**Background**

Thinning crews cut small stems for energy wood, and a crane that handles one stem at a time earns too little. Contractors need a felling accumulating head for a small forestry crane: it cuts a standing stem, keeps it upright, adds more, and lays the bundle down. We build forestry attachments in a welding and machining shop and expect to sell 150 heads a year.

**Goals**

- Fell stems of 60 to 200 mm at the butt, each cut taking no more than 3 s.
- Carry 200 kg of stems, counted at the point of grip.
- Turn the bundle from upright to level.
- Turn endlessly under the boom, hang free, and swing at least 40° each way.
- Keep hold of the stems when the driver centres the lever or the current fails.

**Constraints**

- The crane lifts 600 kg at full reach, including head, suspension, boom end and stems.
- Width no more than 800 mm with everything open, hoses included, so that it passes between the trees left standing.
- The boom is 140 × 100 mm box section with a 6 mm wall; we supply its end. Suspension pins are 25 mm.
- The crane has two double-acting valve sections, 40 to 50 L/min, 180 bar working and 200 bar relief, ending in four G1/2 hoses. It also has 24 V behind a 5 A fuse, with two push buttons on the lever.
- The head works in snow, rain and chips, and knocks against stumps. Wear parts and hoses must be changeable in the forest with hand tools.
- Works cost: €12,000, bought parts included.
- There is no money for casting patterns or press dies, and our deburring tumbler takes nothing longer than 300 mm.

---

**A stem has to change hands**

The hard part is holding cut stems while reaching for the next one. One pair of arms would drop the bundle each time it opened. I therefore use two pairs: a grapple low down, just above the cut, and collector arms about 500 mm higher.

The collectors could ride on the tilting body. The tilt would then have to carry them too, so I put them on the hanger, which stays upright under the rotator. The price is that the grapple alone holds the bundle while it is laid down.

The new stem is gripped while the collectors still hold the old ones, so the collectors must then draw back past it. Rigid arms would push it away. Each arm therefore ends in a sprung finger that folds and slips out from behind the stem.

When the grapple opens, at about 120 bar, a 40 mm collector cylinder gives 15.1 kN on a 76 mm crank, or 1.1 kNm round a full bundle. At 0.25 m that is 4.6 kN per arm. With friction of 0.3 the two arms hold 2.7 kN, against the 2.0 kN weight of 200 kg.

The grapple has one tine passing between two, so it can close on thin stems. The tines are 10 mm wear steel, rolled to a 350 mm radius and welded to 64 mm tubes on 30 mm pins. One 50 mm cylinder drives the near arm: 39.3 kN × 95 mm gives 3.7 kNm at most. A crossed link turns the far arm the other way, which saves a cylinder and keeps the stem centred.

**Getting through 200 mm**

A chain saw needs its own motor, and its chain suffers in brush and dirt. A single blade against a fixed anvil would have to sweep the whole opening, about 75° where two jaws need 37° each. Doubling the 148 mm stroke would make the cylinder 148 mm longer when shut. I choose two jaws on one pin, like scissors, with a cylinder lying fore and aft on each side.

At 200 bar a 75 mm bore gives 88 kN. The lever shrinks from 235 mm with the jaws open to 205 mm shut, and the stem stands 195 mm from the pivot. The force on the stem is therefore 107 kN falling to 93 kN.

Both cylinders push forward, so the frame plate is pulled with 177 kN. Beside its chip slot 104 × 15 mm of steel is left, which gives 114 MPa. The cylinders lie only 15.5 mm below the pivot boss, so the 60 mm pin sees 2.7 kNm and about 130 MPa.

The knife is 20 mm wear steel and the blade 12 mm. Both have hollow edges that stop the stem from squeezing out. The blade passes 1 mm under the knife. Two 16 mm dowels take its force, and six M12 screws hold it, so that it can be replaced without its jaw. One dowel lies under the jaw's upper plate and can't be driven out upward, so both are tapped M8 at the lower end, where a slide hammer draws them. The hole stops 7.6 mm short of the joint, which leaves the full section to take the cut. The knife is welded into its jaw, so it is reground or replaced with the jaw.

**Tilt and suspension**

The body turns on a 40 mm pin. 200 kg at 525 mm is 1.03 kNm. The tilt cylinder, of the grapple's size, pushes on a 63 mm lever when upright, giving 2.5 kNm. That leaves 1.4 kNm for the body's own weight. In the upright position a rubber buffer takes the stop.

The rotator is a bought vane motor with its own bearing, seals and oil ways. Its 1,100 Nm gives about 2.2 kN sideways at the tine tips. The shaft sits in a socket welded through both decks of the upper housing, and a 25 mm cross pin holds it. Above the rotator, two crossed 25 mm pins let the head find plumb. A folded sleeve with bosses finishes the crane end of the boom piece.

**Two oil lines for four movements**

One valve section turns the rotator. The other must work grapple, collectors, jaws and tilt. With a four-section electric valve bank the driver would have to call up nearly every movement by button, and it would cost more. I let pressure set the order, with ten cartridges in one block:

- Line A closes the grapple, draws the collectors back from 70 bar and cuts from 120 bar.
- Line B opens the jaws, closes the collectors and, from about 120 bar, opens the grapple.
- The first button keeps the collectors drawn back, while the bundle is let go and the body stood up.
- The second button frees the tilt.

The jaws get the full flow; the other movements sit behind 14 L/min regulators. The block is 7075 aluminium. At 92 × 282 × 100 mm it weighs 7 kg before drilling, where steel would weigh 20 kg.

Two guarded hoses run from the rotator shaft down behind the hanger to elbows on the cutter frame, and short hoses lead on into the rear box. The cable shares one of the guards and ends in sealed M12 plugs. Every hose has a swivel nut or a banjo at each end, so each can be changed alone.

**What 150 a year asks of the shapes**

Steel castings would suit the body and jaws, but patterns are ruled out. Most of the structure is laser-cut S355, 4 to 25 mm thick, folded where a fold saves a seam. Wear steel is kept for the tines and their ribs, the main plates of the jaws and the timing link. Bores that must line up are finished after welding.

Pieces up to 300 mm go through the tumbler. The large plates that hands touch have their level edges broken on the mill, and upright edges are left to a file.

The six cylinders come in three sizes built to one pattern: honed tube, screwed iron gland, chromed rod and screwed iron piston. Pins are hardened 42CrMo4. Most are held by a welded keeper and one bolt, so a spanner releases them. Pivots run in greased bronze or hardened steel bushes.

**Putting it together**

The jaws are slid into each other on the bench and pinned to the cutter frame, with shims that set 0.5 to 1 mm of end play. Their cylinders, the valve block and the cover follow. The body bolts on top with six M16 bolts. Next come the tilt and grapple cylinders, the near arm with its link, and the far arm. The hanger, complete with collectors, is pinned on, then rotator, link and boom end. Hoses come last, with the cover off again.

**Against the brief**

- Stems of 60 to 200 mm: the open jaws stand over 250 mm apart at their tips and leave 240 mm round the stem when shut, so 200 mm fits. The force for frozen hardwood is to be tested. I estimate that the arms close on about 47 mm; also to be tested.
- Cut within 3 s: met. Two cylinders take 1.31 L, or 2.0 s at 40 L/min.
- 200 kg at the grip: with friction of 0.3 the collectors hold 2.7 kN and the grapple, at 120 bar, about 2.5 kN, against 2.0 kN; icy bark is to be tested.
- Upright to level: to be tested. The travel is 96.7°, but the free-hanging head leans as its load moves. That lean has to be worked out first, and the travel lengthened if it takes more than the spare 6.7°.
- Endless turning: met, as oil and current cross the rotator through two oil ways and a slip ring. Swing of 40°: the layout allows 45° on both pins; to be tested with hoses fitted.
- Holding without lever: met by load-holding valves, and for the tilt by solenoid valves that shut without current. They sit in the rear box, so holding after a hose bursts beyond them is missed. Grapple, collectors and tilt each need a load-holding valve on the cylinder itself, which the model doesn't have; its room and pilot hoses have to be worked out.
- Holding without current: met while line B gathers, as the collectors' solenoid valve stands open without current. One that shut would stop the collectors while the grapple still opened, and the stems would fall. Missed while line B stands a loaded body up: the tilt locks, the pressure passes 120 bar and the grapple opens. The body must therefore be emptied first. That rule doesn't close the matter: a valve that keeps the grapple shut while the body rises isn't in the model and has to be worked out.
- 600 kg: the mass budget is 293 kg, or 493 kg with stems. My sum of the pieces runs some 40 kg over budget, or 533 kg with stems, which still fits; the first head must be weighed.
- 800 mm width: met, about 715 mm from the grapple's hose loop to the opposite finger.
- Boom, pins, oil and current: met, with a 140 × 100 × 6 mm box, 25 mm pins, four G1/2 couplings for 275 bar, and coils that draw 2.25 A of the 5 A.
- Snow, chips and knocks: guards, sealed plugs and the sunk pivot nipple serve this; to be tested.
- Hoses changeable with hand tools: met. Wear parts: missed. The blade comes out with the jaws still on their pin, but the knife is welded in. It needs a bolted-on edge, which the model doesn't have; the joint has to be worked out for the 180 kN of jaws that stall on a 60 mm stem, 110 mm from the pivot.
- €12,000: not costed; pieces and bought parts must be priced before release. Plate instead of castings, the shared cylinder pattern, the single grapple cylinder and the pressure sequence serve it.

Some weak spots stay open. A tall bundle outweighs the tilt: 200 kg centred 2 m up is 3.9 kNm when level, and the relief valve opens at 2.5 kNm there. The tops must therefore reach the ground first. Otherwise the bundle can crash down, and a larger cylinder would only swing the free-hanging head down with it. The manual and a sign in the cab must say so, keep people two tree lengths away, and forbid standing the body up with stems in it. Whether contractors can always work that way is still to be asked; if not, tilt and suspension need a new layout. With both collectors shut beyond about 25°, a finger meets the other arm before it is fully folded, so its outline has to be reworked. Empty, the head hangs an estimated 2.5° off plumb.

design.py (build123d, millimetres) builds the pieces and their assembly, and ends with product, the parts list, where each made piece names the folder of its shop programs. Part 1 of 4:

FILE: design.py
"""Hydraulic accumulating felling head: link, rotator, hanger with collector arms, tilting body with grapple and shear."""
from collections import defaultdict, namedtuple
from contextlib import contextmanager
from functools import cache
from math import acos, atan2, cos, degrees, dist, pi, radians, sin, tan

from build123d import *


def polar(radius, angle, about=(0, 0)):
    return about[0] + radius * cos(radians(angle)), about[1] + radius * sin(radians(angle))


def heading(a, b):
    return degrees(atan2(b[1] - a[1], b[0] - a[0]))


def corner(before, at, after, radius):
    """Centre of the arc that rounds a corner."""
    turn = (heading(at, after) - heading(before, at) + 180) % 360 - 180
    return polar(radius / cos(radians(turn / 2)), heading(before, at) + turn / 2 + (90 if turn > 0 else -90), at)


def both(half):
    """A whole outline from its near half."""
    return [*half, *[(p[0], -p[1], *p[2:]) for p in half[::-1] if p[1]]]


# Sizes. x points at the tree, y away from the viewer; heights count from the tilt pin.
# An outline lists its corners (x, y) and rounds (x, y, radius) anticlockwise; a negative radius is hollow.
TILT_HEIGHT = 362
PIN_PLAY, PRESS = 0.08, 0.06  # on the diameter; bushes and pegs are sold that much over their H7 seats
WELD_GAP = 0.4  # on the diameter, round a boss in its plate; most welds are MAG fillets
LEAD_IN = 1
EDGE_BREAK = 0.3  # milled on the open edges of the large plates, while small ones are tumbled; not drawn
UP, DOWN, FRONT, BACK, FAR, NEAR = (0, 0, 1), (0, 0, -1), (1, 0, 0), (-1, 0, 0), (0, 1, 0), (0, -1, 0)
Thread = namedtuple("Thread", "d pitch")
G38, G12, NIPPLE = Thread(16.66, 1.337), Thread(20.96, 1.814), Thread(8, 1)  # ISO 228 G3/8 and G1/2, DIN 71412 M8x1
STUD_L, PORT_DEPTH = {G38: 12, G12: 14}, {G38: 17, G12: 20}  # ISO 1179 stud ends, and the holes for them
CONES = {G38: Thread(18, 1.5), G12: Thread(22, 1.5)}  # ISO 8434-1 cone ends, 12L and 15L

# Cylinders
Ram = namedtuple("Ram", "bore tube rod stroke shut pin bush bush_length eye neck gland_thread rod_thread port")
LARGE = Ram(75, 85, 40, 148, 334, 35, 42, 25, 36, 43, 78, 24, G12)
MEDIUM = Ram(50, 60, 30, 122, 289, 25, 30, 30, 27, 34, 55, 16, G38)
SMALL = Ram(40, 50, 25, 110, 420, 20, 25, 25, 23, 30, 45, 12, G38)
WORKING_BAR, PEAK_BAR = 180, 200
EYE_T, CAP_T, CAP_SPIGOT = 25, 10, 4
CAP_BEVEL, BARREL_BEVEL, ROOT_FACE = 4, 2, 0.5  # a V through the whole wall, welded out onto the cap's spigot
PISTON_L, PISTON_STEP, PISTON_THREAD_L, GUIDE_GROOVE, SEAL_GROOVE = 34, 6, 28, (8, 16), (18, 24)
SPIGOT_CORD, SPIGOT_GROOVE, SET_SCREW, SET_SCREW_L = 2, (1.6, 2.2), 6, 10  # the groove squeezes the cord by 20 %
SPIGOT_LEAD, SPIGOT_LEAD_ANGLE = 1.5, 20  # ISO 3601-2 lead-in ahead of that groove; its mouth is wider than the free ring
SPIGOT_FLOOR = PISTON_L - SPIGOT_LEAD - SPIGOT_GROOVE[1]
GLAND_IN, GLAND_FLANGE, GLAND_PITCH, GLAND_LAND, RELIEF = 28, 10, 1.5, 12, 3
ORING_GROOVE, BACKUP_T = (2.5, 8), 1.4  # the back-up ring lies on the dry side
ROD_SEAL_GROOVE, WIPER_GROOVE, SPANNER_HOLE, SPANNER_DEPTH = (14, 20), (31, 35), 5, 4
PORT_FLOOR, PORT_SPIGOT, PORT_SEAT, PORT_WAY, PORT_INSET = 3, 12, 3, 6, 6
ROD_THREAD_L = 28

# Pins with a welded teardrop keeper
Keeper = namedtuple("Keeper", "head head_h t radius reach screw screw_l")
KEEPERS = {20: Keeper(32, 6, 5, 21, 36, 8, 20), 25: Keeper(44, 16, 6, 27, 38, 8, 20), 30: Keeper(54, 18, 6, 32, 44, 10, 20),
           35: Keeper(50, 10, 8, 30, 44, 10, 25), 40: Keeper(64, 16, 10, 44, 56, 10, 25)}
LOW_HEAD, NUT_PIN_HEAD, NUT_PIN_FLATS, SHORT_SCREW = 5, 10, 32, 16
GREASE_WAY, GREASE_HOLE, NIPPLE_DEPTH, TILT_GREASE, EYE_GREASE = 7, 4, 8, 45, 28
BUSH_FLANGE, END_PLAY = 3, 0.5

# Body
BODY_INSIDE, BODY_T = 93, 10
BASE_Z, BASE_T, TOP_Z, TOP_T, TOP_HALF, TOP_BEND = -160, 12, 160, 10, 110, 15
FLOOR_Z = BASE_Z + BASE_T
SLOPE, SLOPE_TOP, LEG_X, TOP_FLAT_X = 52, (236, TOP_Z), 170, 252
SLOPE_FOOT = (LEG_X, TOP_Z - (SLOPE_TOP[0] - LEG_X) * tan(radians(SLOPE)))
SHOULDER_Z = 105
WALL_X, WALL_T, WALL_HALF = 400, 10, 68
BUFFER_D, BUFFER_H, BUFFER_AT = 50, 50, polar(38, 180 + SLOPE, SLOPE_TOP)
TILT_PIN, TILT_KEEPER, TILT_RANGE = 40, 13, (0, 96.7)
TILT_EYE, TILT_ANCHOR = polar(82, 230), (357, -63)
LUG_GAP, LUG_T, LEVER_KEEPER, LUG_KEEPER = 31, 12, -40, -65
BODY_SIDE = [(36, FLOOR_Z), (236, FLOOR_Z), (243, -52, -62), (LEG_X, -8),
             (*corner((LEG_X, 0), SLOPE_FOOT, SLOPE_TOP, TOP_BEND + TOP_T), -TOP_BEND - TOP_T),
             (SLOPE_TOP[0] - (TOP_Z - SHOULDER_Z + 4) / tan(radians(SLOPE)), SHOULDER_Z - 4), (190, SHOULDER_Z),
             (106, SHOULDER_Z - 20, 20), (0, 0, 48), (36, -110)]
BODY_WINDOW = [(88, -108, 18), (134, -108, 18), (134, -58, 18), (98, -58, 28)]
TINE_NOTCH, LEVER_NOTCH = 60, 36  # where tines and timing lever swing past the wall
BODY_WALL = [(-WALL_HALF + 12, -188, 12), (WALL_HALF - 12, -188, 12), (WALL_HALF, -145), (TINE_NOTCH, -124, -8), (TINE_NOTCH, -64, -8), (WALL_HALF, -45), (WALL_HALF, 20),
             (LEVER_NOTCH, 94, -8), (LEVER_NOTCH, 142, -8), (WALL_HALF, TOP_Z - TOP_T), (WALL_HALF - 12, 180, 12), (-WALL_HALF + 12, 180, 12),
             (-WALL_HALF, 75), (-TINE_NOTCH, 46, -8), (-TINE_NOTCH, -26, -8), (-WALL_HALF, -55)]
# The lugs run up the wall as its ribs: the far one ends under the timing link, the near one at the top plate
ANCHOR_LUG, TALL_LUG = [[(378, FLOOR_Z), (WALL_X, FLOOR_Z), (WALL_X, z), (WALL_X - 14, z), (*TILT_ANCHOR, 30)] for z in (94, TOP_Z - TOP_T)]
CUTTER_BOLTS = [(x, side * y) for x, y in ((280, 85), (165, 30), (65, 30)) for side in (-1, 1)]

# Grapple
ARM_PIVOT, ARM_PIN, ARM_TUBE, ARM_SEAT, ARM_BUSH_L = (365, -120), 30, 64, 38, 40
FAR_PIVOT = (ARM_PIVOT[0], -ARM_PIVOT[1])
ARM_Z = (-128, TOP_Z - TOP_T - BUSH_FLANGE - END_PLAY)
ARM_NIPPLE_Z, ARM_KEEPER, GRAPPLE_RANGE = 52, 100, (-35.6, 50.6)
TINE_T, TINE_H, TINE_ROOT, TINE_R, TINE_SWEEP, TINE_TIP, TINE_SPLAY, TINE_FLARE = 10, 62, 104, 350, 35, 68, 2, 160
NEAR_TINE_Z, FAR_TINE_Z, RIB_T, RIB_W = 10, (-94, 82), 12, 44
CRANK_R, CRANK_ANGLE, CRANK_T, CRANK_BOSS, CRANK_Z, CRANK_SPIGOT = 95, 193, 12, 60, (-69, 74), 44
CRANK_AT = polar(CRANK_R, CRANK_ANGLE, ARM_PIVOT)
GRAPPLE_Z, GRAPPLE_ANCHOR, POST_GAP, POST_T, POST_Y, DRIVER_HOLE = 8.5, (295, 205), 66, 8, (176, 254), 22  # anchor
PIVOT_SPIGOT, PIVOT_STUB = 50, 26
TIMING_R, TIMING_ANGLE, TIMING_PIN, TIMING_BUSH, TIMING_T, TIMING_EYE, TIMING_WAIST = 60, 155, 20, 25, 15, 21, 18
LEVER_T, LEVER_Z, TIMING_KEEPER, EAR_R = 12, (93, 122), -120, (38, 35)
TIMING_ENDS = polar(TIMING_R, TIMING_ANGLE, ARM_PIVOT), polar(TIMING_R, TIMING_ANGLE + 180, FAR_PIVOT)
TIMING_LEVER = [(10, -30), (*polar(KEEPERS[TIMING_PIN].reach, TIMING_KEEPER, (TIMING_R, 0)), 12), (TIMING_R, 0, TIMING_EYE), (10, -2)]
BASE_EARS, TOP_EARS = [[(*ARM_PIVOT, r), (WALL_X - 12, -76), (WALL_X, -WALL_HALF), (WALL_X, WALL_HALF), (WALL_X - 12, 76), (*FAR_PIVOT, r),
                        (332, 252, 10), (TOP_FLAT_X + 10, 252, 10)] for r in EAR_R]
BASE_PLATE = [(46, -103, 10), (250, -113), *BASE_EARS, (218, 143, -30), (46, 103, 10)]
TOP_PLATE = [(TOP_FLAT_X, -TOP_HALF), (292, -TOP_HALF), (*TIMING_ENDS[0], -15), *TOP_EARS]

# Hanger
HANGER_INSIDE, HANGER_T, HUB_D, HUB_SEAT, HUB_BUSH_L = 78, 8, 64, 48, 45
HUB_L = 2 * (BODY_INSIDE - BUSH_FLANGE - END_PLAY)
DECK_Z, DECK_SLOPE, FLOOR_DROP = 405, 4.5, 2  # the floor is that much thicker than the top
FRONT_KNEE, FRONT_LEAN, FRONT_BEND = (160, 266), (67, 79), 16
BRACKET_T, BRACKET_W, BRACKET_BEND, BRACKET_Z, BRACKET_BACK = 6, 150, 10, (123, 214), 137
STAYS = {16: ((20, 246), 30), 10: ((27, 381), 20)}  # screw: place, diameter of the stay


def under_deck(x):
    return x, DECK_Z - FLOOR_DROP / cos(radians(DECK_SLOPE)) + x * tan(radians(DECK_SLOPE))


HANGER_SIDE = [(0, 0, 48), (165, 265), (246, 364, -61), under_deck(207), under_deck(-48)]
HANGER_WINDOW = [(108, 339, 19), (125, 358, 8), (98, 360, 8)]
GUSSET = [(45, 396), (188, 368), under_deck(214), under_deck(45)]
TILT_LEVER = [(0, 0, 46), (*TILT_EYE, 28), (*polar(KEEPERS[25].reach, LEVER_KEEPER, TILT_EYE), 14)]

# Upper housing and collector arms, on the sloping deck
DECK_H, DECK_T, DECK_BEND = 145, 6, 9
GUARD_START, GUARD_SPLAY, GUARD_L = (-12, -178), 10.5, 363
COLLECTOR_PIVOT, COLLECTOR_ANCHOR, COLLECTOR_CRANK, COLLECTOR_RANGE = (375, -130), (-99, -125), (-10, -75), (-41.9, 51.8)
COLLECTOR_EYE = (COLLECTOR_PIVOT[0] + COLLECTOR_CRANK[0], COLLECTOR_PIVOT[1] + COLLECTOR_CRANK[1])
COLLECTOR_TUBE, COLLECTOR_L, COLLECTOR_T, COLLECTOR_GAP, EYE_GAP, WEB_END = 60, 111, 10, 81, 27, 118
COLLECTOR_BOSS, DECK_BOSS, DECK_POST, BOSS_SPIGOT, POST_WEB_W = 46, 54, 50, 34, 58
CRANK_KEEPER, DECK_PIVOT_KEEPER, DECK_ANCHOR_KEEPER = 20, 180, 0
DECK_WALL_HALF, DECK_WALL_Z, TEE_AT, TEE_TURN = 46, (430, 586), (262, -122), 10  # the wall stands upright, in line with the body's
GUIDE_AT, GUIDE_HOLE = (-102, -64), 40  # a grommet keeps the near supply hose out of the rear box's swing
GUIDE_TONGUE = [(-122, -98, 10), (-50, -98), (-50, -32), (*GUIDE_AT, 32)]
COLLECTOR_HOLLOW = (135, 215, -210)
# Each knuckle lies wholly to one side of the middle, so that the two arms pass each other
FINGER_PIVOT, FINGER_T, FINGER_Z, FINGER_HUB, FINGER_RANGE, FINGER_KEEPER = (160, -26), 15, 10, 36, (0, 94.5), 180
KNUCKLE_T, KNUCKLE_Z, COLLECTOR_NIPPLE_Z = 8, 1.5, -11
COLLECTOR_PLATE = [(0, 0, 42), (*COLLECTOR_CRANK, 30), (*FINGER_PIVOT, 28), (158, -3, 8), COLLECTOR_HOLLOW]
COLLECTOR_CHEEK = [(0, 0, 42), (*COLLECTOR_CRANK, 30), (WEB_END + 2, -7, 12), COLLECTOR_HOLLOW]
KNUCKLE_LUG = [(10, -HANGER_T / 2), (10, -28), (75, -36, 16), (*FINGER_PIVOT, 22), (WEB_END + 10, -HANGER_T / 2)]
FINGER = [(75, -14, 10), (*FINGER_PIVOT, 30), (150, 110, 150), (316, 92, 7), COLLECTOR_HOLLOW, (160, 5.5), (WEB_END + 3, -7)]  # its tail lands on the web
SPRING_WIRE, SPRING_R, SPRING_PITCH, SPRING_TURN, SPRING_LEGS, SPRING_Z, SPRING_PRELOAD = 2.6, 25, -2.7, 4 * 360 + 60, (60, 46), 38.4, 75  # EN 10270-1 DH, left-handed
PEG_D, PEG_L, PEG_FROM_TIP = 10, 24, 11
SPRING_ENDS = polar(SPRING_R, -90, FINGER_PIVOT), polar(SPRING_R, SPRING_TURN - 90, FINGER_PIVOT)
PEGS = [polar((SPRING_WIRE + PEG_D) / 2, angle - 90, polar(along, angle, end))
        for end, angle, along in zip(SPRING_ENDS, (0, SPRING_TURN), (PEG_FROM_TIP - SPRING_LEGS[0], SPRING_LEGS[1] - PEG_FROM_TIP))]

# Rotator, link and boom tip; the pins are the 25 mm of small forestry cranes
ROTATOR_X, BOOM_TURN, BOOM_LEAN, SWING_RANGE = 238, -35, 10, (-45, 45)
SOCKET_D, SOCKET_Z, SHAFT_D, CROSS_PIN_Z, SHAFT_PORT_Z = 80, (412, 648), 60, 610, 672
HOUSING_D, HOUSING_Z, NECK_Z, FORK_INSIDE, FORK_OUTSIDE = 150, (730, 815), 868, 74, 124
ROTATOR_TORQUE = 1100  # N m at the peak pressure
JOURNAL_D, ROTOR_D, ROTOR_Z = 80, 108, (750, 800)  # the rotor rests on the thrust bearing
ROTATOR_PORTS, ROTATOR_PORT_Z, TURN_PORT_Z, ROTATOR_PORT_END = [(-166, -22), (-166, 22)], 852, 836, -196
HANG_PIN, HANG_NUT, HANG_TAIL, HANG_KEEPER, LINK_PIN_Z, LINK_L = 25, 20, 35, 90, 935, 150
HANG_ROOM = 2  # between fork and washer: the boom's cheeks and box are stock, and the washer must seat on the pin's shoulder
HANG_WASHER, CASTLE, SPRING_PIN = 8, (16, 22), 4  # DIN 7349 washer over the thread's relief; DIN 935 nut: hexagon, crown
SPRING_PIN_Z = HANG_WASHER + sum(CASTLE) / 2
LINK_T, LINK_HALF, LINK_HUB, LINK_SEAT, LINK_BUSH_L, LINK_WEB_X = 10, 34, 50, 32, 25, 20
LINK_CHEEK = [(-44, -85, 6), (44, -85, 6), (0, 0, 50)]
LINK_WEB = [(0, -LINK_L, LINK_HALF), (LINK_HALF, -42), (-LINK_HALF, -42)]
BOOM_W, BOOM_H, BOOM_WALL, BOOM_Z, BOOM_T = 140, 100, 6, (110, 430), 12
BOOM_CHEEK, BOOM_HOLES = [(0, 0, 44), (48, 110, 10), (48, 240, 10), (-48, 240, 10), (-48, 110, 10)], [((x, 220), 14) for x in (-26, 26)]
SLEEVE_X, SLEEVE_Z, SLEEVE_T, SLEEVE_BEND, BOOM_BOSS, BOOM_BOSS_Z = (-115, 95), 275, 4, 6, 90, 370  # the end of the outer boom, and the boss of its cylinder pin
COUPLERS, COUPLER_Z, COUPLER_STUD = [(x, y) for y in (-24, 24) for x in (106, 150)], 300, 34

# Cutter, about its pivot; the far jaw's plates are drawn as for the near side and lie turned over
CUTTER_X, CUTTER_PIN, CUTTER_BUSH, CUTTER_BUSH_L, CUTTER_NUT, CUTTER_RANGE = 330, 60, 68, 20, Thread(24, 3), (-0.2, 37.3)
CUTTER_EYE, CUTTER_ANCHOR, CUTTER_RAM_Z = (-13, -235), (-18, -235), -256.5
FRAME_T, FRAME_Z, BEAM_Z, FRAME_RIB_T, BULKHEAD_X = 15, -241, -285, 12, -70
MOUNT_T = 20
MOUNT_Z = BASE_Z - MOUNT_T
CUTTER_BOSS, BOSS_FOOT, BOSS_PILOT, PILOT_H = 100, 90, 80, 22
SEAT_Z = -152  # the pin's seat runs on through the mount and the body's base
JAW_T, KNIFE_Z, HOOP_Z, BLADE_T, CARRIER_T, CARRIER_Z, YOKE_Z, THRUST_T = 20, -290, -350, 12, 25, -328, -268, 1.5
CARRYING_T = 2  # each jaw lies on a washer this thick
EDGE_CENTRE, EDGE_R, EDGE_BEVEL, EDGE_LAND, KNIFE_EDGE = (270, 130), 262, 22, 0.5, (221, 277)
BACK_BEVEL, BACK_RISE = 10, 2.5  # on the faces that pass: it balances the wedge, and leads one edge over the other
CUT_CENTRE, BLADE_R, CARRIER_R, BLADE_BOLT_R = (155, -118), 160, (120, 168), 140  # hoop, carrier and yoke close round a 230 mm stem without touching it
BLADE_BOLTS = [polar(BLADE_BOLT_R, -angle, CUT_CENTRE) for angle in (*range(26, 95, 17), 196)]
DOWEL_D, DOWEL_L, BLADE_DOWELS = 16, 35, [polar(BLADE_BOLT_R, -112, CUT_CENTRE), (-12, -70)]  # they take the cutting force into the carrier's stiff root
JAW_SPOTS, BLOCK_W, BLOCK_END, JAW_KEEPER, EYE_BOSS = [(-11, -124), (46, -216)], 36, 14, 72, 70  # a block between these spots welds a jaw's plates together
JIG_HOLE, BLADE_SCREW, BLADE_HOLE, BLADE_SINK = 12, 12, 13, 30  # the jig holes line the plates up for welding and boring; ISO 10642 M12
YOKE_POST_AT, YOKE_POST_D, YOKE_POST_LAND = (-98, -26), 50, 8  # behind the pivot, it shares the block's torque
YOKE_TAIL = [(*YOKE_POST_AT, YOKE_POST_D / 2 + YOKE_POST_LAND), (-82, -104, -36)]
LEVER = [(-75, -165, -40), (*CUTTER_EYE, 36)]
KNIFE_RUN_OUT = [(80, -38), (66, -57, 6), (48, -80, -20)]  # for the grinding wheel, widely rounded at its root
KNIFE_BACK = [(-45, -118, 54), (-62, -202, -20)]  # deep behind the run-out, hollow where the rod swings past
KNIFE = [(0, 0, 66), *KNIFE_BACK, LEVER[1], (*JAW_SPOTS[1], 32), (135, -268, -60), (170, -100, 104), (279, -137, 5), (278, -118), *KNIFE_RUN_OUT]
HOOP = [(0, 0, 62), (*JAW_SPOTS[0], 32), (*JAW_SPOTS[1], 32), (150, -126, 142), (294, -138, 8), (*CUT_CENTRE, -CARRIER_R[0])]
CARRIER_MOUTH = [(-100, -140), (200, -140), (253, -186), (286, -140), (400, -140), (400, 100), (-100, 100)]
CARRIER_LEVER = [(0, 0, 62), *YOKE_TAIL, *LEVER, (125, -262, 20), (70, -60)]
YOKE = [(0, 0, 55), *YOKE_TAIL, (*JAW_SPOTS[0], 26), (*JAW_SPOTS[1], 22), (*CUT_CENTRE, -CARRIER_R[0])]
JAW_CAP = [(*JAW_SPOTS[0], 28), *LEVER, (*JAW_SPOTS[1], 28)]
CROSS_BEAM = [(BULKHEAD_X, -150), (*CUTTER_ANCHOR, 38), (17, -185)]
FRAME_PLATE = both([*CROSS_BEAM, (140, -135, -60), (CUTTER_X, 0, 69)])
FRAME_WINDOW = [(190, 0, 20), (240, 0, 20)]  # lets chips and snow fall through, and the torch reach the boss
FRAME_BEAM = both([*CROSS_BEAM, (52, -60)])
FRAME_MOUNT = both([(46, -62, 10), (215, -102, -30), (*CUTTER_BOLTS[0], 24), (CUTTER_X, 0, 67)])
FRAME_RIB = [(-55, FRAME_Z + FRAME_T), (352, FRAME_Z + FRAME_T), (352, MOUNT_Z), (40, MOUNT_Z), (-55, -214)]
FRAME_WEB_X, FRAME_WEB_W = 0, 280

# Rear box
BOX_X, BOX_HALF, BOX_Z, BOX_T, BOX_BEND, TRAY_SIDE_Z, SKIRT_Z, COVER_FRONT = -335, 160, (-328, -154), 4, 6, -200, -242, (-125, -100)
COVER_BOLTS, COVER_BOLT_Z = (-312, -222, -132), -220
MANIFOLD, MANIFOLD_Z, COLUMN, NOSE_D, OUTLET_D = (92, 282, 100), -262, 21, 12, 10  # cavities and ports stand on columns counted from the middle
REAR_X, MIDDLE_X, FRONT_X = 20, 40, 60  # two rows of cartridges, and the galleries between them
PILOT_Z, SIDE_Z, CROSS_Z, NOSE_Z = 21, 42, 64, 80  # a cartridge's three ports, and a gallery that crosses under the hose ports
VALVES = {(REAR_X, -5): "Flow valve", (REAR_X, -3): "Lay-down valve", (REAR_X, 1): "Gather valve", (REAR_X, 3): "Lay-down valve", (REAR_X, 5): "Flow valve",
          (FRONT_X, -5): "Cut valve", (FRONT_X, -3): "Tilt valve", (FRONT_X, -1): "Collector valve", (FRONT_X, 1): "Grapple valve", (FRONT_X, 3): "Tilt valve"}
COILS = {-3: 25, 1: -25, 3: -25}  # column: the way its socket points
CAVITY, CAVITY_DEPTH, CAVITY_LEAD, NOSE_DEPTH = Thread(20, 1.5), 15, 30, NOSE_Z + 4
SEAL_SEAT, PILOT_ROOM, LANDS = (21.8, 2.4), (18.5, 26.5), ((17, 47.5), (15, 57))  # diameter and depth; seat and lands are H7, each behind a lead-in cone
CAVITY_CONES = [(SEAL_SEAT[0] + 1, 0, SEAL_SEAT[0]), (*PILOT_ROOM, LANDS[0][0]), (*LANDS[0], LANDS[1][0])]  # diameter and depth of the rim, diameter of the foot
PLUG, LARGE_PLUG, VALVE_HOLE = Thread(10, 1), Thread(14, 1.5), 30  # a gallery has the size of its plug's tap drill; the two long ones are the larger
PLUG_L, PLUG_DEPTH = {PLUG: 8, LARGE_PLUG: 10}, {PLUG: 9.5, LARGE_PLUG: 12.5}
Port = namedtuple("Port", "column z thread reach", defaults=(G38, FRONT_X))
MANIFOLD_PORTS = {"line A": Port(-5, NOSE_Z, G12, REAR_X), "to tilt rod": Port(-3, NOSE_Z, reach=REAR_X), "to collector caps": Port(-1, NOSE_Z),
                  "to grapple cap": Port(1, NOSE_Z), "to tilt cap": Port(3, NOSE_Z, reach=REAR_X), "line B": Port(5, NOSE_Z, G12, REAR_X),
                  "to knife cap": Port(-6, SIDE_Z), "to blade cap": Port(-4, SIDE_Z), "to collector rods": Port(-2, SIDE_Z, reach=REAR_X),
                  "to grapple rod": Port(2, SIDE_Z, reach=REAR_X), "to knife rod": Port(4, SIDE_Z), "to blade rod": Port(6, SIDE_Z)}
MANIFOLD_BOLTS, MANIFOLD_BOLT_DEPTH = [(side * 4 * COLUMN, z) for side in (-1, 1) for z in (14, NOSE_Z)], 24
UNION_AT, UNION_TURN, UNION_H, UNION_SIDE, TEE_DROP, TEE_OUTLETS, TEE_L = (-32, -132), 15, 41, (29, 0, 17), 28, (16, 50), 26
ADAPTER_L, CONE_L, NUT_GRIP, NUT_TOP, TAIL_L, BANJO_H, BANJO_L = 19, 11, 9, 5, 33, 11, 42

# Electrics, with A-coded M12 plugs
M12, PANEL_THREAD, SOCKET_L, CABLE_PLUG_GRIP, CABLE_PLUG_L = Thread(12, 1), Thread(16, 1.5), 10, 8, 32
COIL_Z, COIL_SOCKET, STEM_END = (-50, -10), (30, 0, -41), -58
BOOM_SOCKET, HOUSING_SOCKET, SHAFT_SOCKET_Z = (182, 0), (-120, 0, ROTATOR_PORT_Z), 694
DISTRIBUTOR_AT, DISTRIBUTOR_T, DISTRIBUTOR_SOCKETS = (0, -303), 20, (-33, -11, 11, 33)


# Features that many pieces share
def outline(rounds):
    """A face inside straight lines that touch each corner or round in turn."""
    rounds = [(p[:2], p[2] if len(p) > 2 else 0) for p in rounds]
    sides = [heading(a, b) - degrees(acos((ra - rb) / dist(a, b))) for (a, ra), (b, rb) in zip(rounds, rounds[1:] + rounds[:1])]
    with BuildSketch() as sketch:
        with BuildLine():
            for i, (centre, r) in enumerate(rounds):
                following, next_r = rounds[(i + 1) % len(rounds)]
                sweep = (sides[i] - sides[i - 1]) % 360 - 360 * (r < 0)
                if r:
                    ThreePointArc(*[polar(r, sides[i - 1] + sweep * part, centre) for part in (0, 0.5, 1)])
                Line(polar(r, sides[i], centre), polar(next_r, sides[i], following))
        make_face()
    return sketch.sketch


def strip(path, t, bend):
    """The edge of a bent strip: one surface follows the path, and the metal lies to its left."""
    out, back = [path[0]], [polar(t, heading(*path[:2]) + 90, path[0])]
    for before, at, after in zip(path, path[1:], path[2:]):
        left = sin(radians(heading(at, after) - heading(before, at))) > 0
        centre = corner(before, at, after, bend + t * left)
        out.append((*centre, bend + t if left else -bend))
        back.append((*centre, -bend if left else bend + t))
    return outline([*out, path[-1], polar(t, heading(*path[-2:]) + 90, path[-1]), *back[::-1]])


def oblong(x0, x1, y0, y1):
    return [(x0, y0), (x1, y0), (x1, y1), (x0, y1)]


def mirrored(holes):
    return [((x, side * y), d) for (x, y), d in holes for side in (1, -1)]


def cut_holes(holes):
    for centre, d in holes:
        with Locations(centre):
            Circle(d / 2, mode=Mode.SUBTRACT)


def plate(rounds, t, holes=(), windows=()):
    with BuildPart() as part:
        with BuildSketch():
            add(outline(rounds))
            cut_holes(holes)
            for window in windows:
                add(outline(window), mode=Mode.SUBTRACT)
        extrude(amount=t)
    return part.part


def pin_holes(centre, d, angle):
    """A pin's bore and the tapped hole for its keeper."""
    return [(centre, d), (polar(KEEPERS[d].reach, angle, centre), KEEPERS[d].screw)]


def turned(*profile):
    """A piece of revolution from (diameter, z) corners."""
    with BuildPart() as part:
        with BuildSketch(Plane.XZ):
            Polygon(*[(d / 2, z) for d, z in profile], align=None)
        revolve(axis=Axis.Z)
    return part.part


def groove(d, root, span):
    return [(d, span[0]), (root, span[0]), (root, span[1]), (d, span[1])]


def bore(d, z0, z1):
    """A through bore from z1 down to z0, with a lead-in at each mouth."""
    return [(d + 2 * LEAD_IN, z1), (d, z1 - LEAD_IN), (d, z0 + LEAD_IN), (d + 2 * LEAD_IN, z0)]


def boss(d, hole, length, spigot=0, spigot_l=0):
    """Stands on z = 0; the spigot goes down into its plate."""
    foot = [(spigot - 1, -spigot_l), (spigot, 0.5 - spigot_l), (spigot, 0), (d, 0)] if spigot else [(d - 1, 0), (d, 0.5)]
    return turned(*foot, (d, length - 0.5), (d - 1, length), *bore(hole, -spigot_l, length))


def drill(start, way, d, depth, point=False):
    """A hole from a point on the surface; with the drill's 118 degree point if it is blind."""
    with Locations(Plane(origin=start, z_dir=way)):
        Cylinder(d / 2, depth, align=(Align.CENTER, Align.CENTER, Align.MIN), mode=Mode.SUBTRACT)
        if point:
            with Locations((0, 0, depth)):
                Cone(d / 2, 0, d / 2 / tan(radians(59)), align=(Align.CENTER, Align.CENTER, Align.MIN), mode=Mode.SUBTRACT)


def bushed_tube(d, seat, length, nipple_z=None):
    """A tube about its middle that takes a flanged bush in each end, with a grease hole toward -y."""
    end = length / 2
    with BuildPart() as part:
        add(turned((d - 1, -end), (d, 0.5 - end), (d, end - 0.5), (d - 1, end), *bore(seat, -end, end)))
        if nipple_z is not None:
            drill((0, -d / 2, nipple_z), (0, 1, 0), NIPPLE.d, d / 2)
    return part.part


def grease_way(d, mouth, outlets):
    """Along a pin from its nipple at z = mouth, and out to each bush."""
    way = UP if outlets[-1] > mouth else DOWN
    drill((0, 0, mouth), way, GREASE_WAY, abs(outlets[-1] - mouth) + GREASE_HOLE, point=True)
    drill((0, 0, mouth), way, NIPPLE.d, NIPPLE_DEPTH)
    for z in outlets:
        drill((0, -d / 2, z), FAR, GREASE_HOLE, d / 2)


def spanner_holes(radius, z):
    return [(side * radius, 0, z) for side in (-1, 1)]


def spanner_grip(spots, way=DOWN):
    for at in spots:
        drill(at, way, SPANNER_HOLE, SPANNER_DEPTH, point=True)


def keeper_pin(d, length, grease=0, head_h=None, tail=None):
    """The keeper lies on z = 0; grease comes out that far below it."""
    k, shank = KEEPERS[d], d - PIN_PLAY
    top, tail = k.t + (head_h or k.head_h), tail or [(0, -length), (shank - 3, -length), (shank, 2.5 - length)]
    with BuildPart() as part:
        add(turned(*tail, *groove(shank, d - 1, (-1, 1))[:3], (d + 2, 1), (d + 2, k.t),
                   (k.head, k.t), (k.head, top - 1.5), (k.head - 3, top), (0, top)))
        if grease:
            grease_way(d, top, [-grease])
    return part.part


def keeper(d):
    k = KEEPERS[d]
    return plate([(0, 0, k.radius), (k.reach, 0, k.screw + 4)], k.t, [((0, 0), d + 2 + WELD_GAP), ((k.reach, 0), k.screw + 1)])


def nut_tail(grip):
    """From the tip to the shoulder on which the castle nut draws its washer."""
    shank, tip = HANG_PIN - PIN_PLAY, -grip - HANG_TAIL
    return [(0, tip), (HANG_NUT - 4, tip), (HANG_NUT, tip + 2), *groove(HANG_NUT, HANG_NUT - 3.6, (-grip - 5, -grip))[:3], (shank - 1, -grip), (shank, 0.8 - grip)]


def spring_pin_hole(grip):
    return (0, -HANG_NUT / 2, -grip - SPRING_PIN_Z), FAR, SPRING_PIN, HANG_NUT


# Cylinder parts, along z from the cap toward the rod
def barrel_length(ram):
    return CAP_SPIGOT + PISTON_L + ram.stroke + GLAND_IN


def port_places(ram):
    return CAP_SPIGOT + PORT_INSET, barrel_length(ram) - GLAND_IN - PORT_INSET


def rod_length(ram):
    return ram.shut - 2 * ram.neck - CAP_T - CAP_SPIGOT - PISTON_L


def ram_eye(ram):
    half = ram.rod / 2 + 3
    return plate([(0, 0, ram.eye), (ram.neck, -half), (ram.neck, half)], EYE_T, [((0, 0), ram.bush)])


def ram_cap(ram):
    spigot = ram.bore - 0.2
    return turned((0, 0), (ram.tube - 4, 0), (ram.tube, 2), (ram.tube, CAP_T - CAP_BEVEL), (ram.bore + 2 * ROOT_FACE, CAP_T), (spigot, CAP_T),
                  (spigot, CAP_T + CAP_SPIGOT - 1), (spigot - 2, CAP_T + CAP_SPIGOT), (0, CAP_T + CAP_SPIGOT))


def ram_barrel(ram):
    end, thread = barrel_length(ram), ram.gland_thread
    relief = end - GLAND_IN + GLAND_LAND + 1
    with BuildPart() as part:
        add(turned((ram.bore, 0), (ram.bore + 2 * ROOT_FACE, 0), (ram.tube, BARREL_BEVEL), (ram.tube, end - 0.5), (ram.tube - 1, end), (thread, end),
                   *groove(thread, thread + 0.4, (relief, relief - RELIEF))[:3], (ram.bore + 1.3, relief - RELIEF), (ram.bore, relief - RELIEF - 2)))
        for z in port_places(ram):
            drill((0, ram.tube / 2, z), (0, -1, 0), PORT_SPIGOT, PORT_SEAT, point=True)
            drill((0, ram.tube / 2, z), (0, -1, 0), PORT_WAY, ram.tube / 2)
    return part.part


def gland_grip(ram):
    return spanner_holes((ram.tube + ram.rod + 4) / 4, GLAND_IN + GLAND_FLANGE)


def piston_grip(ram):
    return spanner_holes((ram.bore + ram.rod_thread - 6) / 4, 0)


def ram_gland(ram):
    land, thread, hole, top = ram.bore - 0.1, ram.gland_thread, ram.rod + 0.1, GLAND_IN + GLAND_FLANGE
    with BuildPart() as part:
        add(turned((land - 2, 0), (land, 1), *groove(land, ram.bore - 5, ORING_GROOVE), (land, GLAND_LAND), (thread, GLAND_LAND + 1),
                   *groove(thread, thread - 2.2, (GLAND_IN - RELIEF, GLAND_IN))[:3], (ram.tube, GLAND_IN), (ram.tube, top - 1), (ram.tube - 2, top),
                   (hole + 1, top), (hole, top - 0.5), *groove(hole, ram.rod + 6, WIPER_GROOVE[::-1]), *groove(hole, ram.rod + 8, ROD_SEAL_GROOVE[::-1]),
                   (hole, 1), (hole + 2, 0)))
        spanner_grip(gland_grip(ram))
    return part.part


def ram_piston(ram):
    """Screws onto the rod, and its cone slides over the O-ring that waits on the rod's neck; a set screw under the guide ring locks it."""
    d, step, thread = ram.bore - 0.6, ram.bore - 6, ram.rod_thread
    pocket = thread + 2 * SPIGOT_GROOVE[0]
    mouth = pocket + 2 * SPIGOT_LEAD * tan(radians(SPIGOT_LEAD_ANGLE))
    with BuildPart() as part:
        add(turned((step, 0), *groove(step, d, (PISTON_STEP, PISTON_L - PISTON_STEP))[:2], *groove(d, ram.bore - 3, GUIDE_GROOVE),
                   *groove(d, ram.bore - 8, SEAL_GROOVE), (d, PISTON_L - PISTON_STEP), (step, PISTON_L - PISTON_STEP), (step, PISTON_L),
                   (mouth, PISTON_L), (pocket, PISTON_L - SPIGOT_LEAD), (pocket, SPIGOT_FLOOR), (thread + 0.1, SPIGOT_FLOOR),
                   (thread + 0.1, PISTON_THREAD_L), (thread, PISTON_THREAD_L), (thread, 0)))
        drill((0, -d / 2, sum(GUIDE_GROOVE) / 2), FAR, SET_SCREW, d / 2)
        spanner_grip(piston_grip(ram), UP)
    return part.part


def ram_rod(ram):
    """The piston's shoulder is z = 0; the far end is coned for the weld to its eye."""
    end, tip = rod_length(ram), 1 - PISTON_L
    return turned((0, tip), (ram.rod_thread - 3, tip), (ram.rod_thread, tip + 1.5), (ram.rod_thread, 0), (ram.rod - 2, 0), (ram.rod, 3),
                  (ram.rod, end - 12), (EYE_T - 5, end), (0, end))


def port_height(thread):
    return PORT_DEPTH[thread] + PORT_FLOOR


def port_boss(thread):
    d, spigot, top = round(thread.d) + 10, PORT_SPIGOT - 0.1, port_height(thread)
    with BuildPart() as part:
        add(turned((PORT_WAY, -PORT_SEAT), (spigot, -PORT_SEAT), (spigot, 0), (d - 6, 0), (d, 2), (d, top - 0.5), (d - 1, top), (PORT_WAY, top)))
        drill((0, 0, top), (0, 0, -1), thread.d, PORT_DEPTH[thread])
    return part.part


@cache
def make_large_eye(): return ram_eye(LARGE)
@cache
def make_large_cap(): return ram_cap(LARGE)
@cache
def make_large_barrel(): return ram_barrel(LARGE)
@cache
def make_large_gland(): return ram_gland(LARGE)
@cache
def make_large_piston(): return ram_piston(LARGE)
@cache
def make_large_rod(): return ram_rod(LARGE)
@cache
def make_medium_eye(): return ram_eye(MEDIUM)
@cache
def make_medium_cap(): return ram_cap(MEDIUM)
@cache
def make_medium_barrel(): return ram_barrel(MEDIUM)
@cache
def make_medium_gland(): return ram_gland(MEDIUM)
@cache
def make_medium_piston(): return ram_piston(MEDIUM)
@cache
def make_medium_rod(): return ram_rod(MEDIUM)
@cache
def make_small_eye(): return ram_eye(SMALL)
@cache
def make_small_cap(): return ram_cap(SMALL)
@cache
def make_small_barrel(): return ram_barrel(SMALL)
@cache
def make_small_gland(): return ram_gland(SMALL)
@cache
def make_small_piston(): return ram_piston(SMALL)
@cache
def make_small_rod(): return ram_rod(SMALL)
@cache
def make_large_port(): return port_boss(G12)
@cache
def make_small_port(): return port_boss(G38)


# Pins and keepers
CRANK_GREASE, COLLECTOR_GREASE = CRANK_Z[1] + CRANK_T - GRAPPLE_Z - 6, COLLECTOR_GAP / 2 + COLLECTOR_T
TIMING_GRIP, FINGER_GRIP = LEVER_Z[1] + LEVER_T - LEVER_Z[0], COLLECTOR_GAP / 2 + COLLECTOR_T - KNUCKLE_Z
FINGER_GREASE, HANGING_GRIP, CROSS_GRIP = COLLECTOR_T + END_PLAY + TIMING_T, FORK_OUTSIDE + HANG_ROOM, SOCKET_D + END_PLAY


@cache
def make_tilt_pin(): return keeper_pin(TILT_PIN, 2 * (BODY_INSIDE + BODY_T) + 5, TILT_GREASE)
@cache
def make_lug_pin(): return keeper_pin(MEDIUM.pin, LUG_GAP + 2 * LUG_T + 3, EYE_GREASE)
@cache
def make_arm_pin(): return keeper_pin(ARM_PIN, TOP_Z - BASE_Z + PIVOT_STUB)
@cache
def make_grapple_ram_pin(): return keeper_pin(MEDIUM.pin, CRANK_Z[1] - CRANK_Z[0] + CRANK_T + 16, CRANK_GREASE)
@cache
def make_collector_pin(): return keeper_pin(ARM_PIN, DECK_H + 14, head_h=LOW_HEAD)
@cache
def make_collector_crank_pin(): return keeper_pin(SMALL.pin, COLLECTOR_GAP + 2 * COLLECTOR_T + 3, COLLECTOR_GREASE)
@cache
def make_collector_anchor_pin(): return keeper_pin(SMALL.pin, DECK_H + 3, DECK_H / 2)
@cache
def make_cutter_ram_pin(): return keeper_pin(LARGE.pin, FRAME_Z + FRAME_T - KNIFE_Z + 3, EYE_GREASE)
@cache
def make_timing_pin(): return keeper_pin(TIMING_PIN, TIMING_GRIP + 3, TIMING_GRIP / 2)
@cache
def make_finger_pin(): return keeper_pin(TIMING_PIN, FINGER_GRIP + 1, FINGER_GREASE)
@cache
def make_keeper_20(): return keeper(20)
@cache
def make_keeper_25(): return keeper(25)
@cache
def make_keeper_30(): return keeper(30)
@cache
def make_keeper_35(): return keeper(35)
@cache
def make_keeper_40(): return keeper(40)


@cache
def make_hanging_pin():
    """Its keeper stops it turning; a pinned castle nut is the second lock."""
    with BuildPart() as part:
        add(keeper_pin(HANG_PIN, HANGING_GRIP, head_h=NUT_PIN_HEAD, tail=nut_tail(HANGING_GRIP)))
        drill(*spring_pin_hole(HANGING_GRIP))
    return part.part


@cache
def make_cross_pin():
    """Head on z = 0, with two flats for a spanner."""
    with BuildPart() as part:
        add(turned(*nut_tail(CROSS_GRIP), *groove(HANG_PIN - PIN_PLAY, HANG_PIN - 1, (-2, 0))[:3], (40, 0), (40, NUT_PIN_HEAD - 1.5), (37, NUT_PIN_HEAD), (0, NUT_PIN_HEAD)))
        with Locations(*[(0, side * (NUT_PIN_FLATS / 2 + 5), NUT_PIN_HEAD / 2) for side in (-1, 1)]):
            Box(40, 10, NUT_PIN_HEAD, mode=Mode.SUBTRACT)
        drill(*spring_pin_hole(CROSS_GRIP))
    return part.part


CUTTER_PIN_Z = HOOP_Z - CARRYING_T
SHIM_D, SHIM_T = (30, 42), 2  # DIN 988 shims, chosen at assembly to suit the rolled plates, for 0.5 to 1 mm of end play
CUTTER_PIN_SHOULDER, CUTTER_PIN_L = SEAT_Z - SHIM_T - CUTTER_PIN_Z, BASE_Z + PILOT_H + 32 - CUTTER_PIN_Z
CUTTER_HEAD, NIPPLE_RECESS = 10, (20, 11)  # the nipple lies sunk in the head, out of the stumps' way
CUTTER_GREASE = [z + CUTTER_BUSH_L / 2 - CUTTER_PIN_Z for z in (HOOP_Z, CARRIER_Z, KNIFE_Z, YOKE_Z)]
CUTTER_PIN_GRIP = spanner_holes(32, -CUTTER_HEAD)


@cache
def make_cutter_pin():
    """Head down; the locknut draws the shoulder onto the shims in the boss, which set the jaws' end play."""
    shank, d = CUTTER_PIN - PIN_PLAY, CUTTER_NUT.d
    with BuildPart() as part:
        add(turned((0, -CUTTER_HEAD), (84, -CUTTER_HEAD), (90, 3 - CUTTER_HEAD), (90, 0), *groove(shank, CUTTER_PIN - 1, (0, 2))[1:], (shank, CUTTER_PIN_SHOULDER - 3),
                   (shank - 3, CUTTER_PIN_SHOULDER), (d, CUTTER_PIN_SHOULDER), (d, CUTTER_PIN_L - 2.5), (d - 5, CUTTER_PIN_L), (0, CUTTER_PIN_L)))
        drill((0, 0, -CUTTER_HEAD), UP, *NIPPLE_RECESS)
        grease_way(CUTTER_PIN, NIPPLE_RECESS[1] - CUTTER_HEAD, CUTTER_GREASE)
        spanner_grip(CUTTER_PIN_GRIP, UP)
    return part.part


# Body
@cache
def make_body_side(): return plate(BODY_SIDE, BODY_T, pin_holes((0, 0), TILT_PIN, TILT_KEEPER), [BODY_WINDOW])
@cache
def make_body_wall(): return plate(BODY_WALL, WALL_T)
@cache
def make_anchor_lug(): return plate(ANCHOR_LUG, LUG_T, pin_holes(TILT_ANCHOR, MEDIUM.pin, LUG_KEEPER))
@cache
def make_tall_lug(): return plate(TALL_LUG, LUG_T, pin_holes(TILT_ANCHOR, MEDIUM.pin, LUG_KEEPER))
@cache
def make_post_cheek(): return plate(oblong(*POST_Y, FLOOR_Z, TOP_Z - TOP_T), POST_T)
@cache
def make_pivot_boss(): return boss(ARM_TUBE, ARM_PIN, ARM_Z[0] - BUSH_FLANGE - END_PLAY - FLOOR_Z, PIVOT_SPIGOT, BASE_T + PIVOT_STUB)
@cache
def make_post_lug(): return plate(oblong(GRAPPLE_ANCHOR[0] - POST_GAP / 2, GRAPPLE_ANCHOR[0] + POST_GAP / 2, *POST_Y), LUG_T, pin_holes(GRAPPLE_ANCHOR, MEDIUM.pin, 90))


@cache
def make_body_base():
    holes = [(ARM_PIVOT, PIVOT_SPIGOT + WELD_GAP), (FAR_PIVOT, PIVOT_SPIGOT + WELD_GAP), ((CUTTER_X, 0), BOSS_PILOT + WELD_GAP), *[(at, 17.5) for at in CUTTER_BOLTS]]
    return plate(BASE_PLATE, BASE_T, holes)


@cache
def make_body_top():
    with BuildPart() as part:
        extrude(Plane.XZ * strip([(TOP_FLAT_X, TOP_Z), SLOPE_TOP, SLOPE_FOOT, (LEG_X, 0)], TOP_T, TOP_BEND), amount=TOP_HALF, both=True)
        with BuildSketch(Plane.XY.offset(TOP_Z - TOP_T)):
            add(outline(TOP_PLATE))
            cut_holes([*pin_holes(ARM_PIVOT, ARM_PIN, ARM_KEEPER), *pin_holes(FAR_PIVOT, ARM_PIN, -ARM_KEEPER),
                       (polar(KEEPERS[MEDIUM.pin].reach, 90, GRAPPLE_ANCHOR), DRIVER_HOLE)])
        extrude(amount=TOP_T)
        drill((BUFFER_AT[0], 0, BUFFER_AT[1]), (sin(radians(SLOPE)), 0, -cos(radians(SLOPE))), 10, TOP_T)
    return part.part


# Grapple, about an arm's pivot
TINE_CENTRE = (TINE_ROOT, TINE_R + TINE_T / 2)


def tine(flare):
    """A strip with a straight root, a rolled middle and a pointed tip."""
    foot, half = ARM_TUBE / 2, TINE_H / 2
    root = [(foot, -flare / 2), (foot + 8, -flare / 2), (TINE_ROOT - 8, -half - 54, -54), (TINE_ROOT, -half)] if flare else [(foot, -half), (TINE_ROOT, -half)]
    tip = Plane(origin=(*polar(TINE_R, TINE_SWEEP - 90, TINE_CENTRE), 0), x_dir=(*polar(1, TINE_SWEEP), 0), z_dir=(*polar(1, TINE_SWEEP - 90), 0))
    with BuildPart() as part:
        extrude(Plane.XZ * outline(both(root)), amount=TINE_T / 2, both=True)
        with BuildSketch(Plane.YZ.offset(TINE_ROOT)):
            Rectangle(TINE_T, TINE_H)
        revolve(axis=Axis((*TINE_CENTRE, 0), (0, 0, 1)), revolution_arc=TINE_SWEEP)
        extrude(tip * outline(both([(0, -half), (8, -half), (TINE_TIP - 9, 0, 9)])), amount=TINE_T)
    return part.part


@cache
def make_near_tine(): return tine(TINE_FLARE)
@cache
def make_far_tine(): return tine(0)


@cache
def make_tine_rib():
    back = TINE_R + TINE_T
    heel = polar(back, TINE_SWEEP - 90, TINE_CENTRE)
    point = polar(TINE_TIP - 10, TINE_SWEEP, heel)
    nose = polar(5, TINE_SWEEP - 90, point)
    with BuildPart() as part:
        with BuildSketch():
            with BuildLine():
                Polyline((0, -ARM_TUBE / 2 + 3), (0, -TINE_T / 2), (TINE_ROOT, -TINE_T / 2))
                RadiusArc((TINE_ROOT, -TINE_T / 2), heel, -back)
                Polyline(heel, point, nose)
                ThreePointArc(nose, polar(back + RIB_W, -77, TINE_CENTRE), (0, -ARM_TUBE / 2 + 3))
            make_face()
            Circle(ARM_TUBE / 2, mode=Mode.SUBTRACT)
        extrude(amount=RIB_T)
    return part.part


def saddle_lever(rounds, t, holes):
    """A lever whose root sits on an arm's tube."""
    return plate(rounds, t, [((0, 0), ARM_TUBE), *holes])


ARM_L = ARM_Z[1] - ARM_Z[0]


@cache
def make_arm_tube(): return bushed_tube(ARM_TUBE, ARM_SEAT, ARM_L, ARM_NIPPLE_Z - sum(ARM_Z) / 2)
@cache
def make_crank(): return saddle_lever([(10, -27), (CRANK_R, 0, 36), (10, 27)], CRANK_T, [((CRANK_R, 0), CRANK_SPIGOT + WELD_GAP), pin_holes((CRANK_R, 0), MEDIUM.pin, 180)[1]])
@cache
def make_timing_lever(): return saddle_lever(TIMING_LEVER, LEVER_T, pin_holes((TIMING_R, 0), TIMING_PIN, TIMING_KEEPER))


CRANK_BOSS_L = CRANK_Z[1] - GRAPPLE_Z - LUG_GAP / 2 - CRANK_T


@cache
def make_crank_boss():
    """Stands between two cranks, with a spigot in each."""
    low, high = -CRANK_T, CRANK_BOSS_L + CRANK_T
    return turned((CRANK_SPIGOT - 1, low), (CRANK_SPIGOT, low + 0.5), *groove(CRANK_SPIGOT, CRANK_BOSS, (0, CRANK_BOSS_L)), (CRANK_SPIGOT, high - 0.5), (CRANK_SPIGOT - 1, high),
                  *bore(MEDIUM.pin, low, high))


@cache
def make_timing_link():
    span, hollow = dist(*TIMING_ENDS), -40 - TIMING_WAIST / 2
    return plate(both([(0, 0, TIMING_EYE), (40, hollow, -40), (span - 40, hollow, -40), (span, 0, TIMING_EYE)]), TIMING_T, [((0, 0), TIMING_BUSH), ((span, 0), TIMING_BUSH)])

# Hanger
@cache
def make_hanger_side():
    return plate(HANGER_SIDE, HANGER_T, [((0, 0), HUB_D + WELD_GAP), *[(at, screw + 1) for screw, (at, _) in STAYS.items()]], [HANGER_WINDOW])


@cache
def make_hanger_front():
    path = [polar(-185, FRONT_LEAN[0], FRONT_KNEE), FRONT_KNEE, polar(147, FRONT_LEAN[1], FRONT_KNEE)]
    with BuildPart() as part:
        extrude(Plane.XZ * strip(path, HANGER_T, FRONT_BEND), amount=HANGER_INSIDE, both=True)
    return part.part


@cache
def make_stop_bracket():
    """Both ends stand on the hanger's front; the long face lands on the buffer."""
    pad, lean = polar(BUFFER_H, SLOPE + 90, BUFFER_AT), radians(FRONT_LEAN[0])
    heel, nose = [(pad[0] + (z - pad[1]) / tan(radians(SLOPE)), z) for z in BRACKET_Z]
    foot = (FRONT_KNEE[0] - (FRONT_KNEE[1] - heel[1] - BRACKET_T) / tan(lean), heel[1])
    inner = polar(BRACKET_T, BRACKET_BACK + 90, nose)
    leg = ((inner[0] - FRONT_KNEE[0]) * sin(lean) - (inner[1] - FRONT_KNEE[1]) * cos(lean)) / sin(radians(BRACKET_BACK) - lean)
    with BuildPart() as part:
        extrude(Plane.XZ * strip([foot, heel, nose, polar(leg, BRACKET_BACK, nose)], BRACKET_T, BRACKET_BEND), amount=BRACKET_W / 2, both=True)
    return part.part


def stay(screw):
    d, end = STAYS[screw][1], HANGER_INSIDE
    with BuildPart() as part:
        add(turned((0, -end), (d - 2, -end), (d, 1 - end), (d, end - 1), (d - 2, end), (0, end)))
        for side in (-1, 1):
            drill((0, 0, side * end), (0, 0, -side), screw, 2 * screw, point=True)
    return part.part


@cache
def make_gusset(): return plate(GUSSET, HANGER_T)
@cache
def make_tilt_hub(): return bushed_tube(HUB_D, HUB_SEAT, HUB_L)
@cache
def make_tilt_lever(): return plate(TILT_LEVER, LUG_T, [((0, 0), HUB_D + WELD_GAP), *pin_holes(TILT_EYE, MEDIUM.pin, LEVER_KEEPER)])
@cache
def make_large_stay(): return stay(16)
@cache
def make_small_stay(): return stay(10)


# Upper housing
def on_guard(along, inward):
    return polar(inward, 90 - GUARD_SPLAY, polar(along, -GUARD_SPLAY, GUARD_START))


DECK_NUTS = [pin_holes(COLLECTOR_PIVOT, ARM_PIN, DECK_PIVOT_KEEPER)[1], pin_holes(COLLECTOR_ANCHOR, SMALL.pin, DECK_ANCHOR_KEEPER)[1]]


def bulkhead_hole(thread):
    return round(thread.d) + 1


def on_deck(x, height):
    """Where an upright line stands on the sloping deck, at a height over it."""
    return (x + height * sin(radians(DECK_SLOPE))) / cos(radians(DECK_SLOPE))


def deck_plate(height, t, inward, holes, guide=False):
    """Top or floor: ears for cylinders and arms, and a hole where the upright socket passes."""
    half = [(-75, -55, -22), (-122, -98, 10), (*COLLECTOR_ANCHOR, 34), on_guard(0, inward), on_guard(GUARD_L, inward), (*COLLECTOR_EYE, -23), (*COLLECTOR_PIVOT, 42),
            (on_deck(WALL_X, height), -72)]
    holes = [*holes, (COLLECTOR_PIVOT, BOSS_SPIGOT + 8 + WELD_GAP), (COLLECTOR_ANCHOR, BOSS_SPIGOT + WELD_GAP)]
    with BuildPart() as part:
        with BuildSketch():
            add(outline(both(half)))
            if guide:
                add(outline(GUIDE_TONGUE))
                cut_holes([(GUIDE_AT, GUIDE_HOLE)])
            cut_holes([((on_deck(ROTATOR_X, height + t / 2), 0), SOCKET_D + 1), *mirrored(holes)])
        extrude(amount=t)
    return part.part


@cache
def make_deck_floor(): return deck_plate(-FLOOR_DROP, DECK_T + FLOOR_DROP, DECK_T, [(TEE_AT, bulkhead_hole(CONES[G38]))], guide=True)


@cache
def make_deck_top():
    flat = DECK_BEND + DECK_T
    screws = [(at, screw + 1) for at, screw in DECK_NUTS]
    end = Plane(origin=(*GUARD_START, 0), x_dir=(*polar(1, 90 - GUARD_SPLAY), 0), z_dir=(*polar(1, -GUARD_SPLAY), 0))
    with BuildPart() as part:
        guard = extrude(end * strip([(flat + 1, DECK_H), (0, DECK_H), (0, 0)], DECK_T, DECK_BEND), amount=GUARD_L)
        mirror(guard, about=Plane.XZ)
        add(Pos(0, 0, DECK_H - DECK_T) * deck_plate(DECK_H - DECK_T, DECK_T, flat, screws))
    return part.part


ARM_HOLES = [((0, 0), COLLECTOR_TUBE + WELD_GAP), (COLLECTOR_CRANK, BOSS_SPIGOT + WELD_GAP)]


@cache
def make_collector_plate():
    holes = [*ARM_HOLES, *pin_holes(FINGER_PIVOT, TIMING_PIN, FINGER_KEEPER), (PEGS[0], PEG_D), pin_holes(COLLECTOR_CRANK, SMALL.pin, CRANK_KEEPER)[1]]
    return plate(COLLECTOR_PLATE, COLLECTOR_T, holes)


@cache
def make_collector_cheek(): return plate(COLLECTOR_CHEEK, COLLECTOR_T, ARM_HOLES)
@cache
def make_knuckle_lug(): return plate(KNUCKLE_LUG, KNUCKLE_T, [((0, 0), COLLECTOR_TUBE), (FINGER_PIVOT, TIMING_PIN)])


@cache
def make_finger_spring():
    rise, r = SPRING_PITCH * SPRING_TURN / 360, SPRING_WIRE / 2
    with BuildPart() as part:
        with BuildSketch(Plane.XZ):
            with Locations((SPRING_R, rise / 2)):
                RectangleRounded(SPRING_WIRE + 0.1, abs(rise) + SPRING_WIRE + 0.1, 1.1)
        revolve(axis=Axis.Z)
        for angle, z, length in zip((0, SPRING_TURN), (0, rise), (-SPRING_LEGS[0], SPRING_LEGS[1])):
            with BuildSketch(Plane(origin=(*polar(SPRING_R, angle - 90), z), z_dir=(*polar(1, angle), 0))):
                Circle(r)
            extrude(amount=length)
    return part.part


@cache
def make_deck_wall(): return plate(oblong(-DECK_WALL_HALF, DECK_WALL_HALF, *DECK_WALL_Z), WALL_T)
@cache
def make_deck_boss(): return boss(DECK_BOSS, ARM_PIN, (DECK_H - COLLECTOR_L) / 2 - DECK_T - BUSH_FLANGE - END_PLAY, BOSS_SPIGOT + 8, DECK_T)
@cache
def make_deck_post(): return boss(DECK_POST, SMALL.pin, (DECK_H - EYE_GAP) / 2 - DECK_T, BOSS_SPIGOT, DECK_T)
@cache
def make_post_web(): return plate(oblong(-POST_WEB_W / 2, POST_WEB_W / 2, DECK_T, DECK_H - DECK_T), HANGER_T)  # ties two posts across the eye
@cache
def make_finger(): return plate(FINGER, FINGER_T, [(FINGER_PIVOT, FINGER_HUB + WELD_GAP), (PEGS[1], PEG_D)])
@cache
def make_finger_hub(): return boss(FINGER_HUB, TIMING_BUSH, 2 * TIMING_T)
@cache
def make_collector_web(): return plate(oblong(COLLECTOR_TUBE / 2, WEB_END, -COLLECTOR_GAP / 2, COLLECTOR_GAP / 2), HANGER_T)
@cache
def make_collector_tube(): return bushed_tube(COLLECTOR_TUBE, ARM_SEAT, COLLECTOR_L, COLLECTOR_NIPPLE_Z)
@cache
def make_collector_boss(): return boss(COLLECTOR_BOSS, SMALL.pin, (COLLECTOR_GAP - EYE_GAP) / 2, BOSS_SPIGOT, COLLECTOR_T)


@cache
def make_socket():
    """Takes the rotator's 60 mm shaft."""
    with BuildPart() as part:
        add(boss(SOCKET_D, SHAFT_D, SOCKET_Z[1] - SOCKET_Z[0]))
        drill((0, -SOCKET_D / 2, CROSS_PIN_Z - SOCKET_Z[0]), (0, 1, 0), HANG_PIN, SOCKET_D)
    return part.part


# Link and boom tip, about the boom pin
UPPER_HUB_L, LOWER_HUB_L = [inside - 2 * (BUSH_FLANGE + END_PLAY) for inside in (BOOM_H, FORK_INSIDE)]


@cache
def make_link_cheek(): return plate(LINK_CHEEK, LINK_T, [((0, 0), LINK_HUB + WELD_GAP)])
@cache
def make_link_web(): return plate(LINK_WEB, LINK_T, [((0, -LINK_L), LINK_HUB + WELD_GAP)])
@cache
def make_upper_link_hub(): return bushed_tube(LINK_HUB, LINK_SEAT, UPPER_HUB_L, 0)
@cache
def make_lower_link_hub(): return bushed_tube(LINK_HUB, LINK_SEAT, LOWER_HUB_L, 0)
@cache
def make_boom_cheek(): return plate(BOOM_CHEEK, BOOM_T, [*pin_holes((0, 0), HANG_PIN, HANG_KEEPER), *BOOM_HOLES])


@cache
def make_hose_bracket():
    holes = [*[(at, bulkhead_hole(G12)) for at in COUPLERS], (BOOM_SOCKET, PANEL_THREAD.d)]
    return plate(both([(BOOM_W / 2, -44), (156, -30, 14), (*BOOM_SOCKET, 16)]), BOOM_T, holes)


@cache
def make_boom_box():
    with BuildPart() as part:
        with BuildSketch(Plane.XY.offset(BOOM_Z[0])):
            RectangleRounded(BOOM_W, BOOM_H, 2 * BOOM_WALL)
            RectangleRounded(BOOM_W - 2 * BOOM_WALL, BOOM_H - 2 * BOOM_WALL, BOOM_WALL, mode=Mode.SUBTRACT)
        extrude(amount=BOOM_Z[1] - BOOM_Z[0])
    return part.part


@cache
def make_boom_sleeve():
    """One half, about its middle height; the other is the same turned over."""
    half, (rear, front) = BOOM_H / 2 + SLEEVE_T, SLEEVE_X
    with BuildPart() as part:
        extrude(strip([(front, half), (rear, half), (rear, 0)], SLEEVE_T, SLEEVE_BEND), amount=(BOOM_Z[1] - SLEEVE_Z) / 2, both=True)
    return part.part
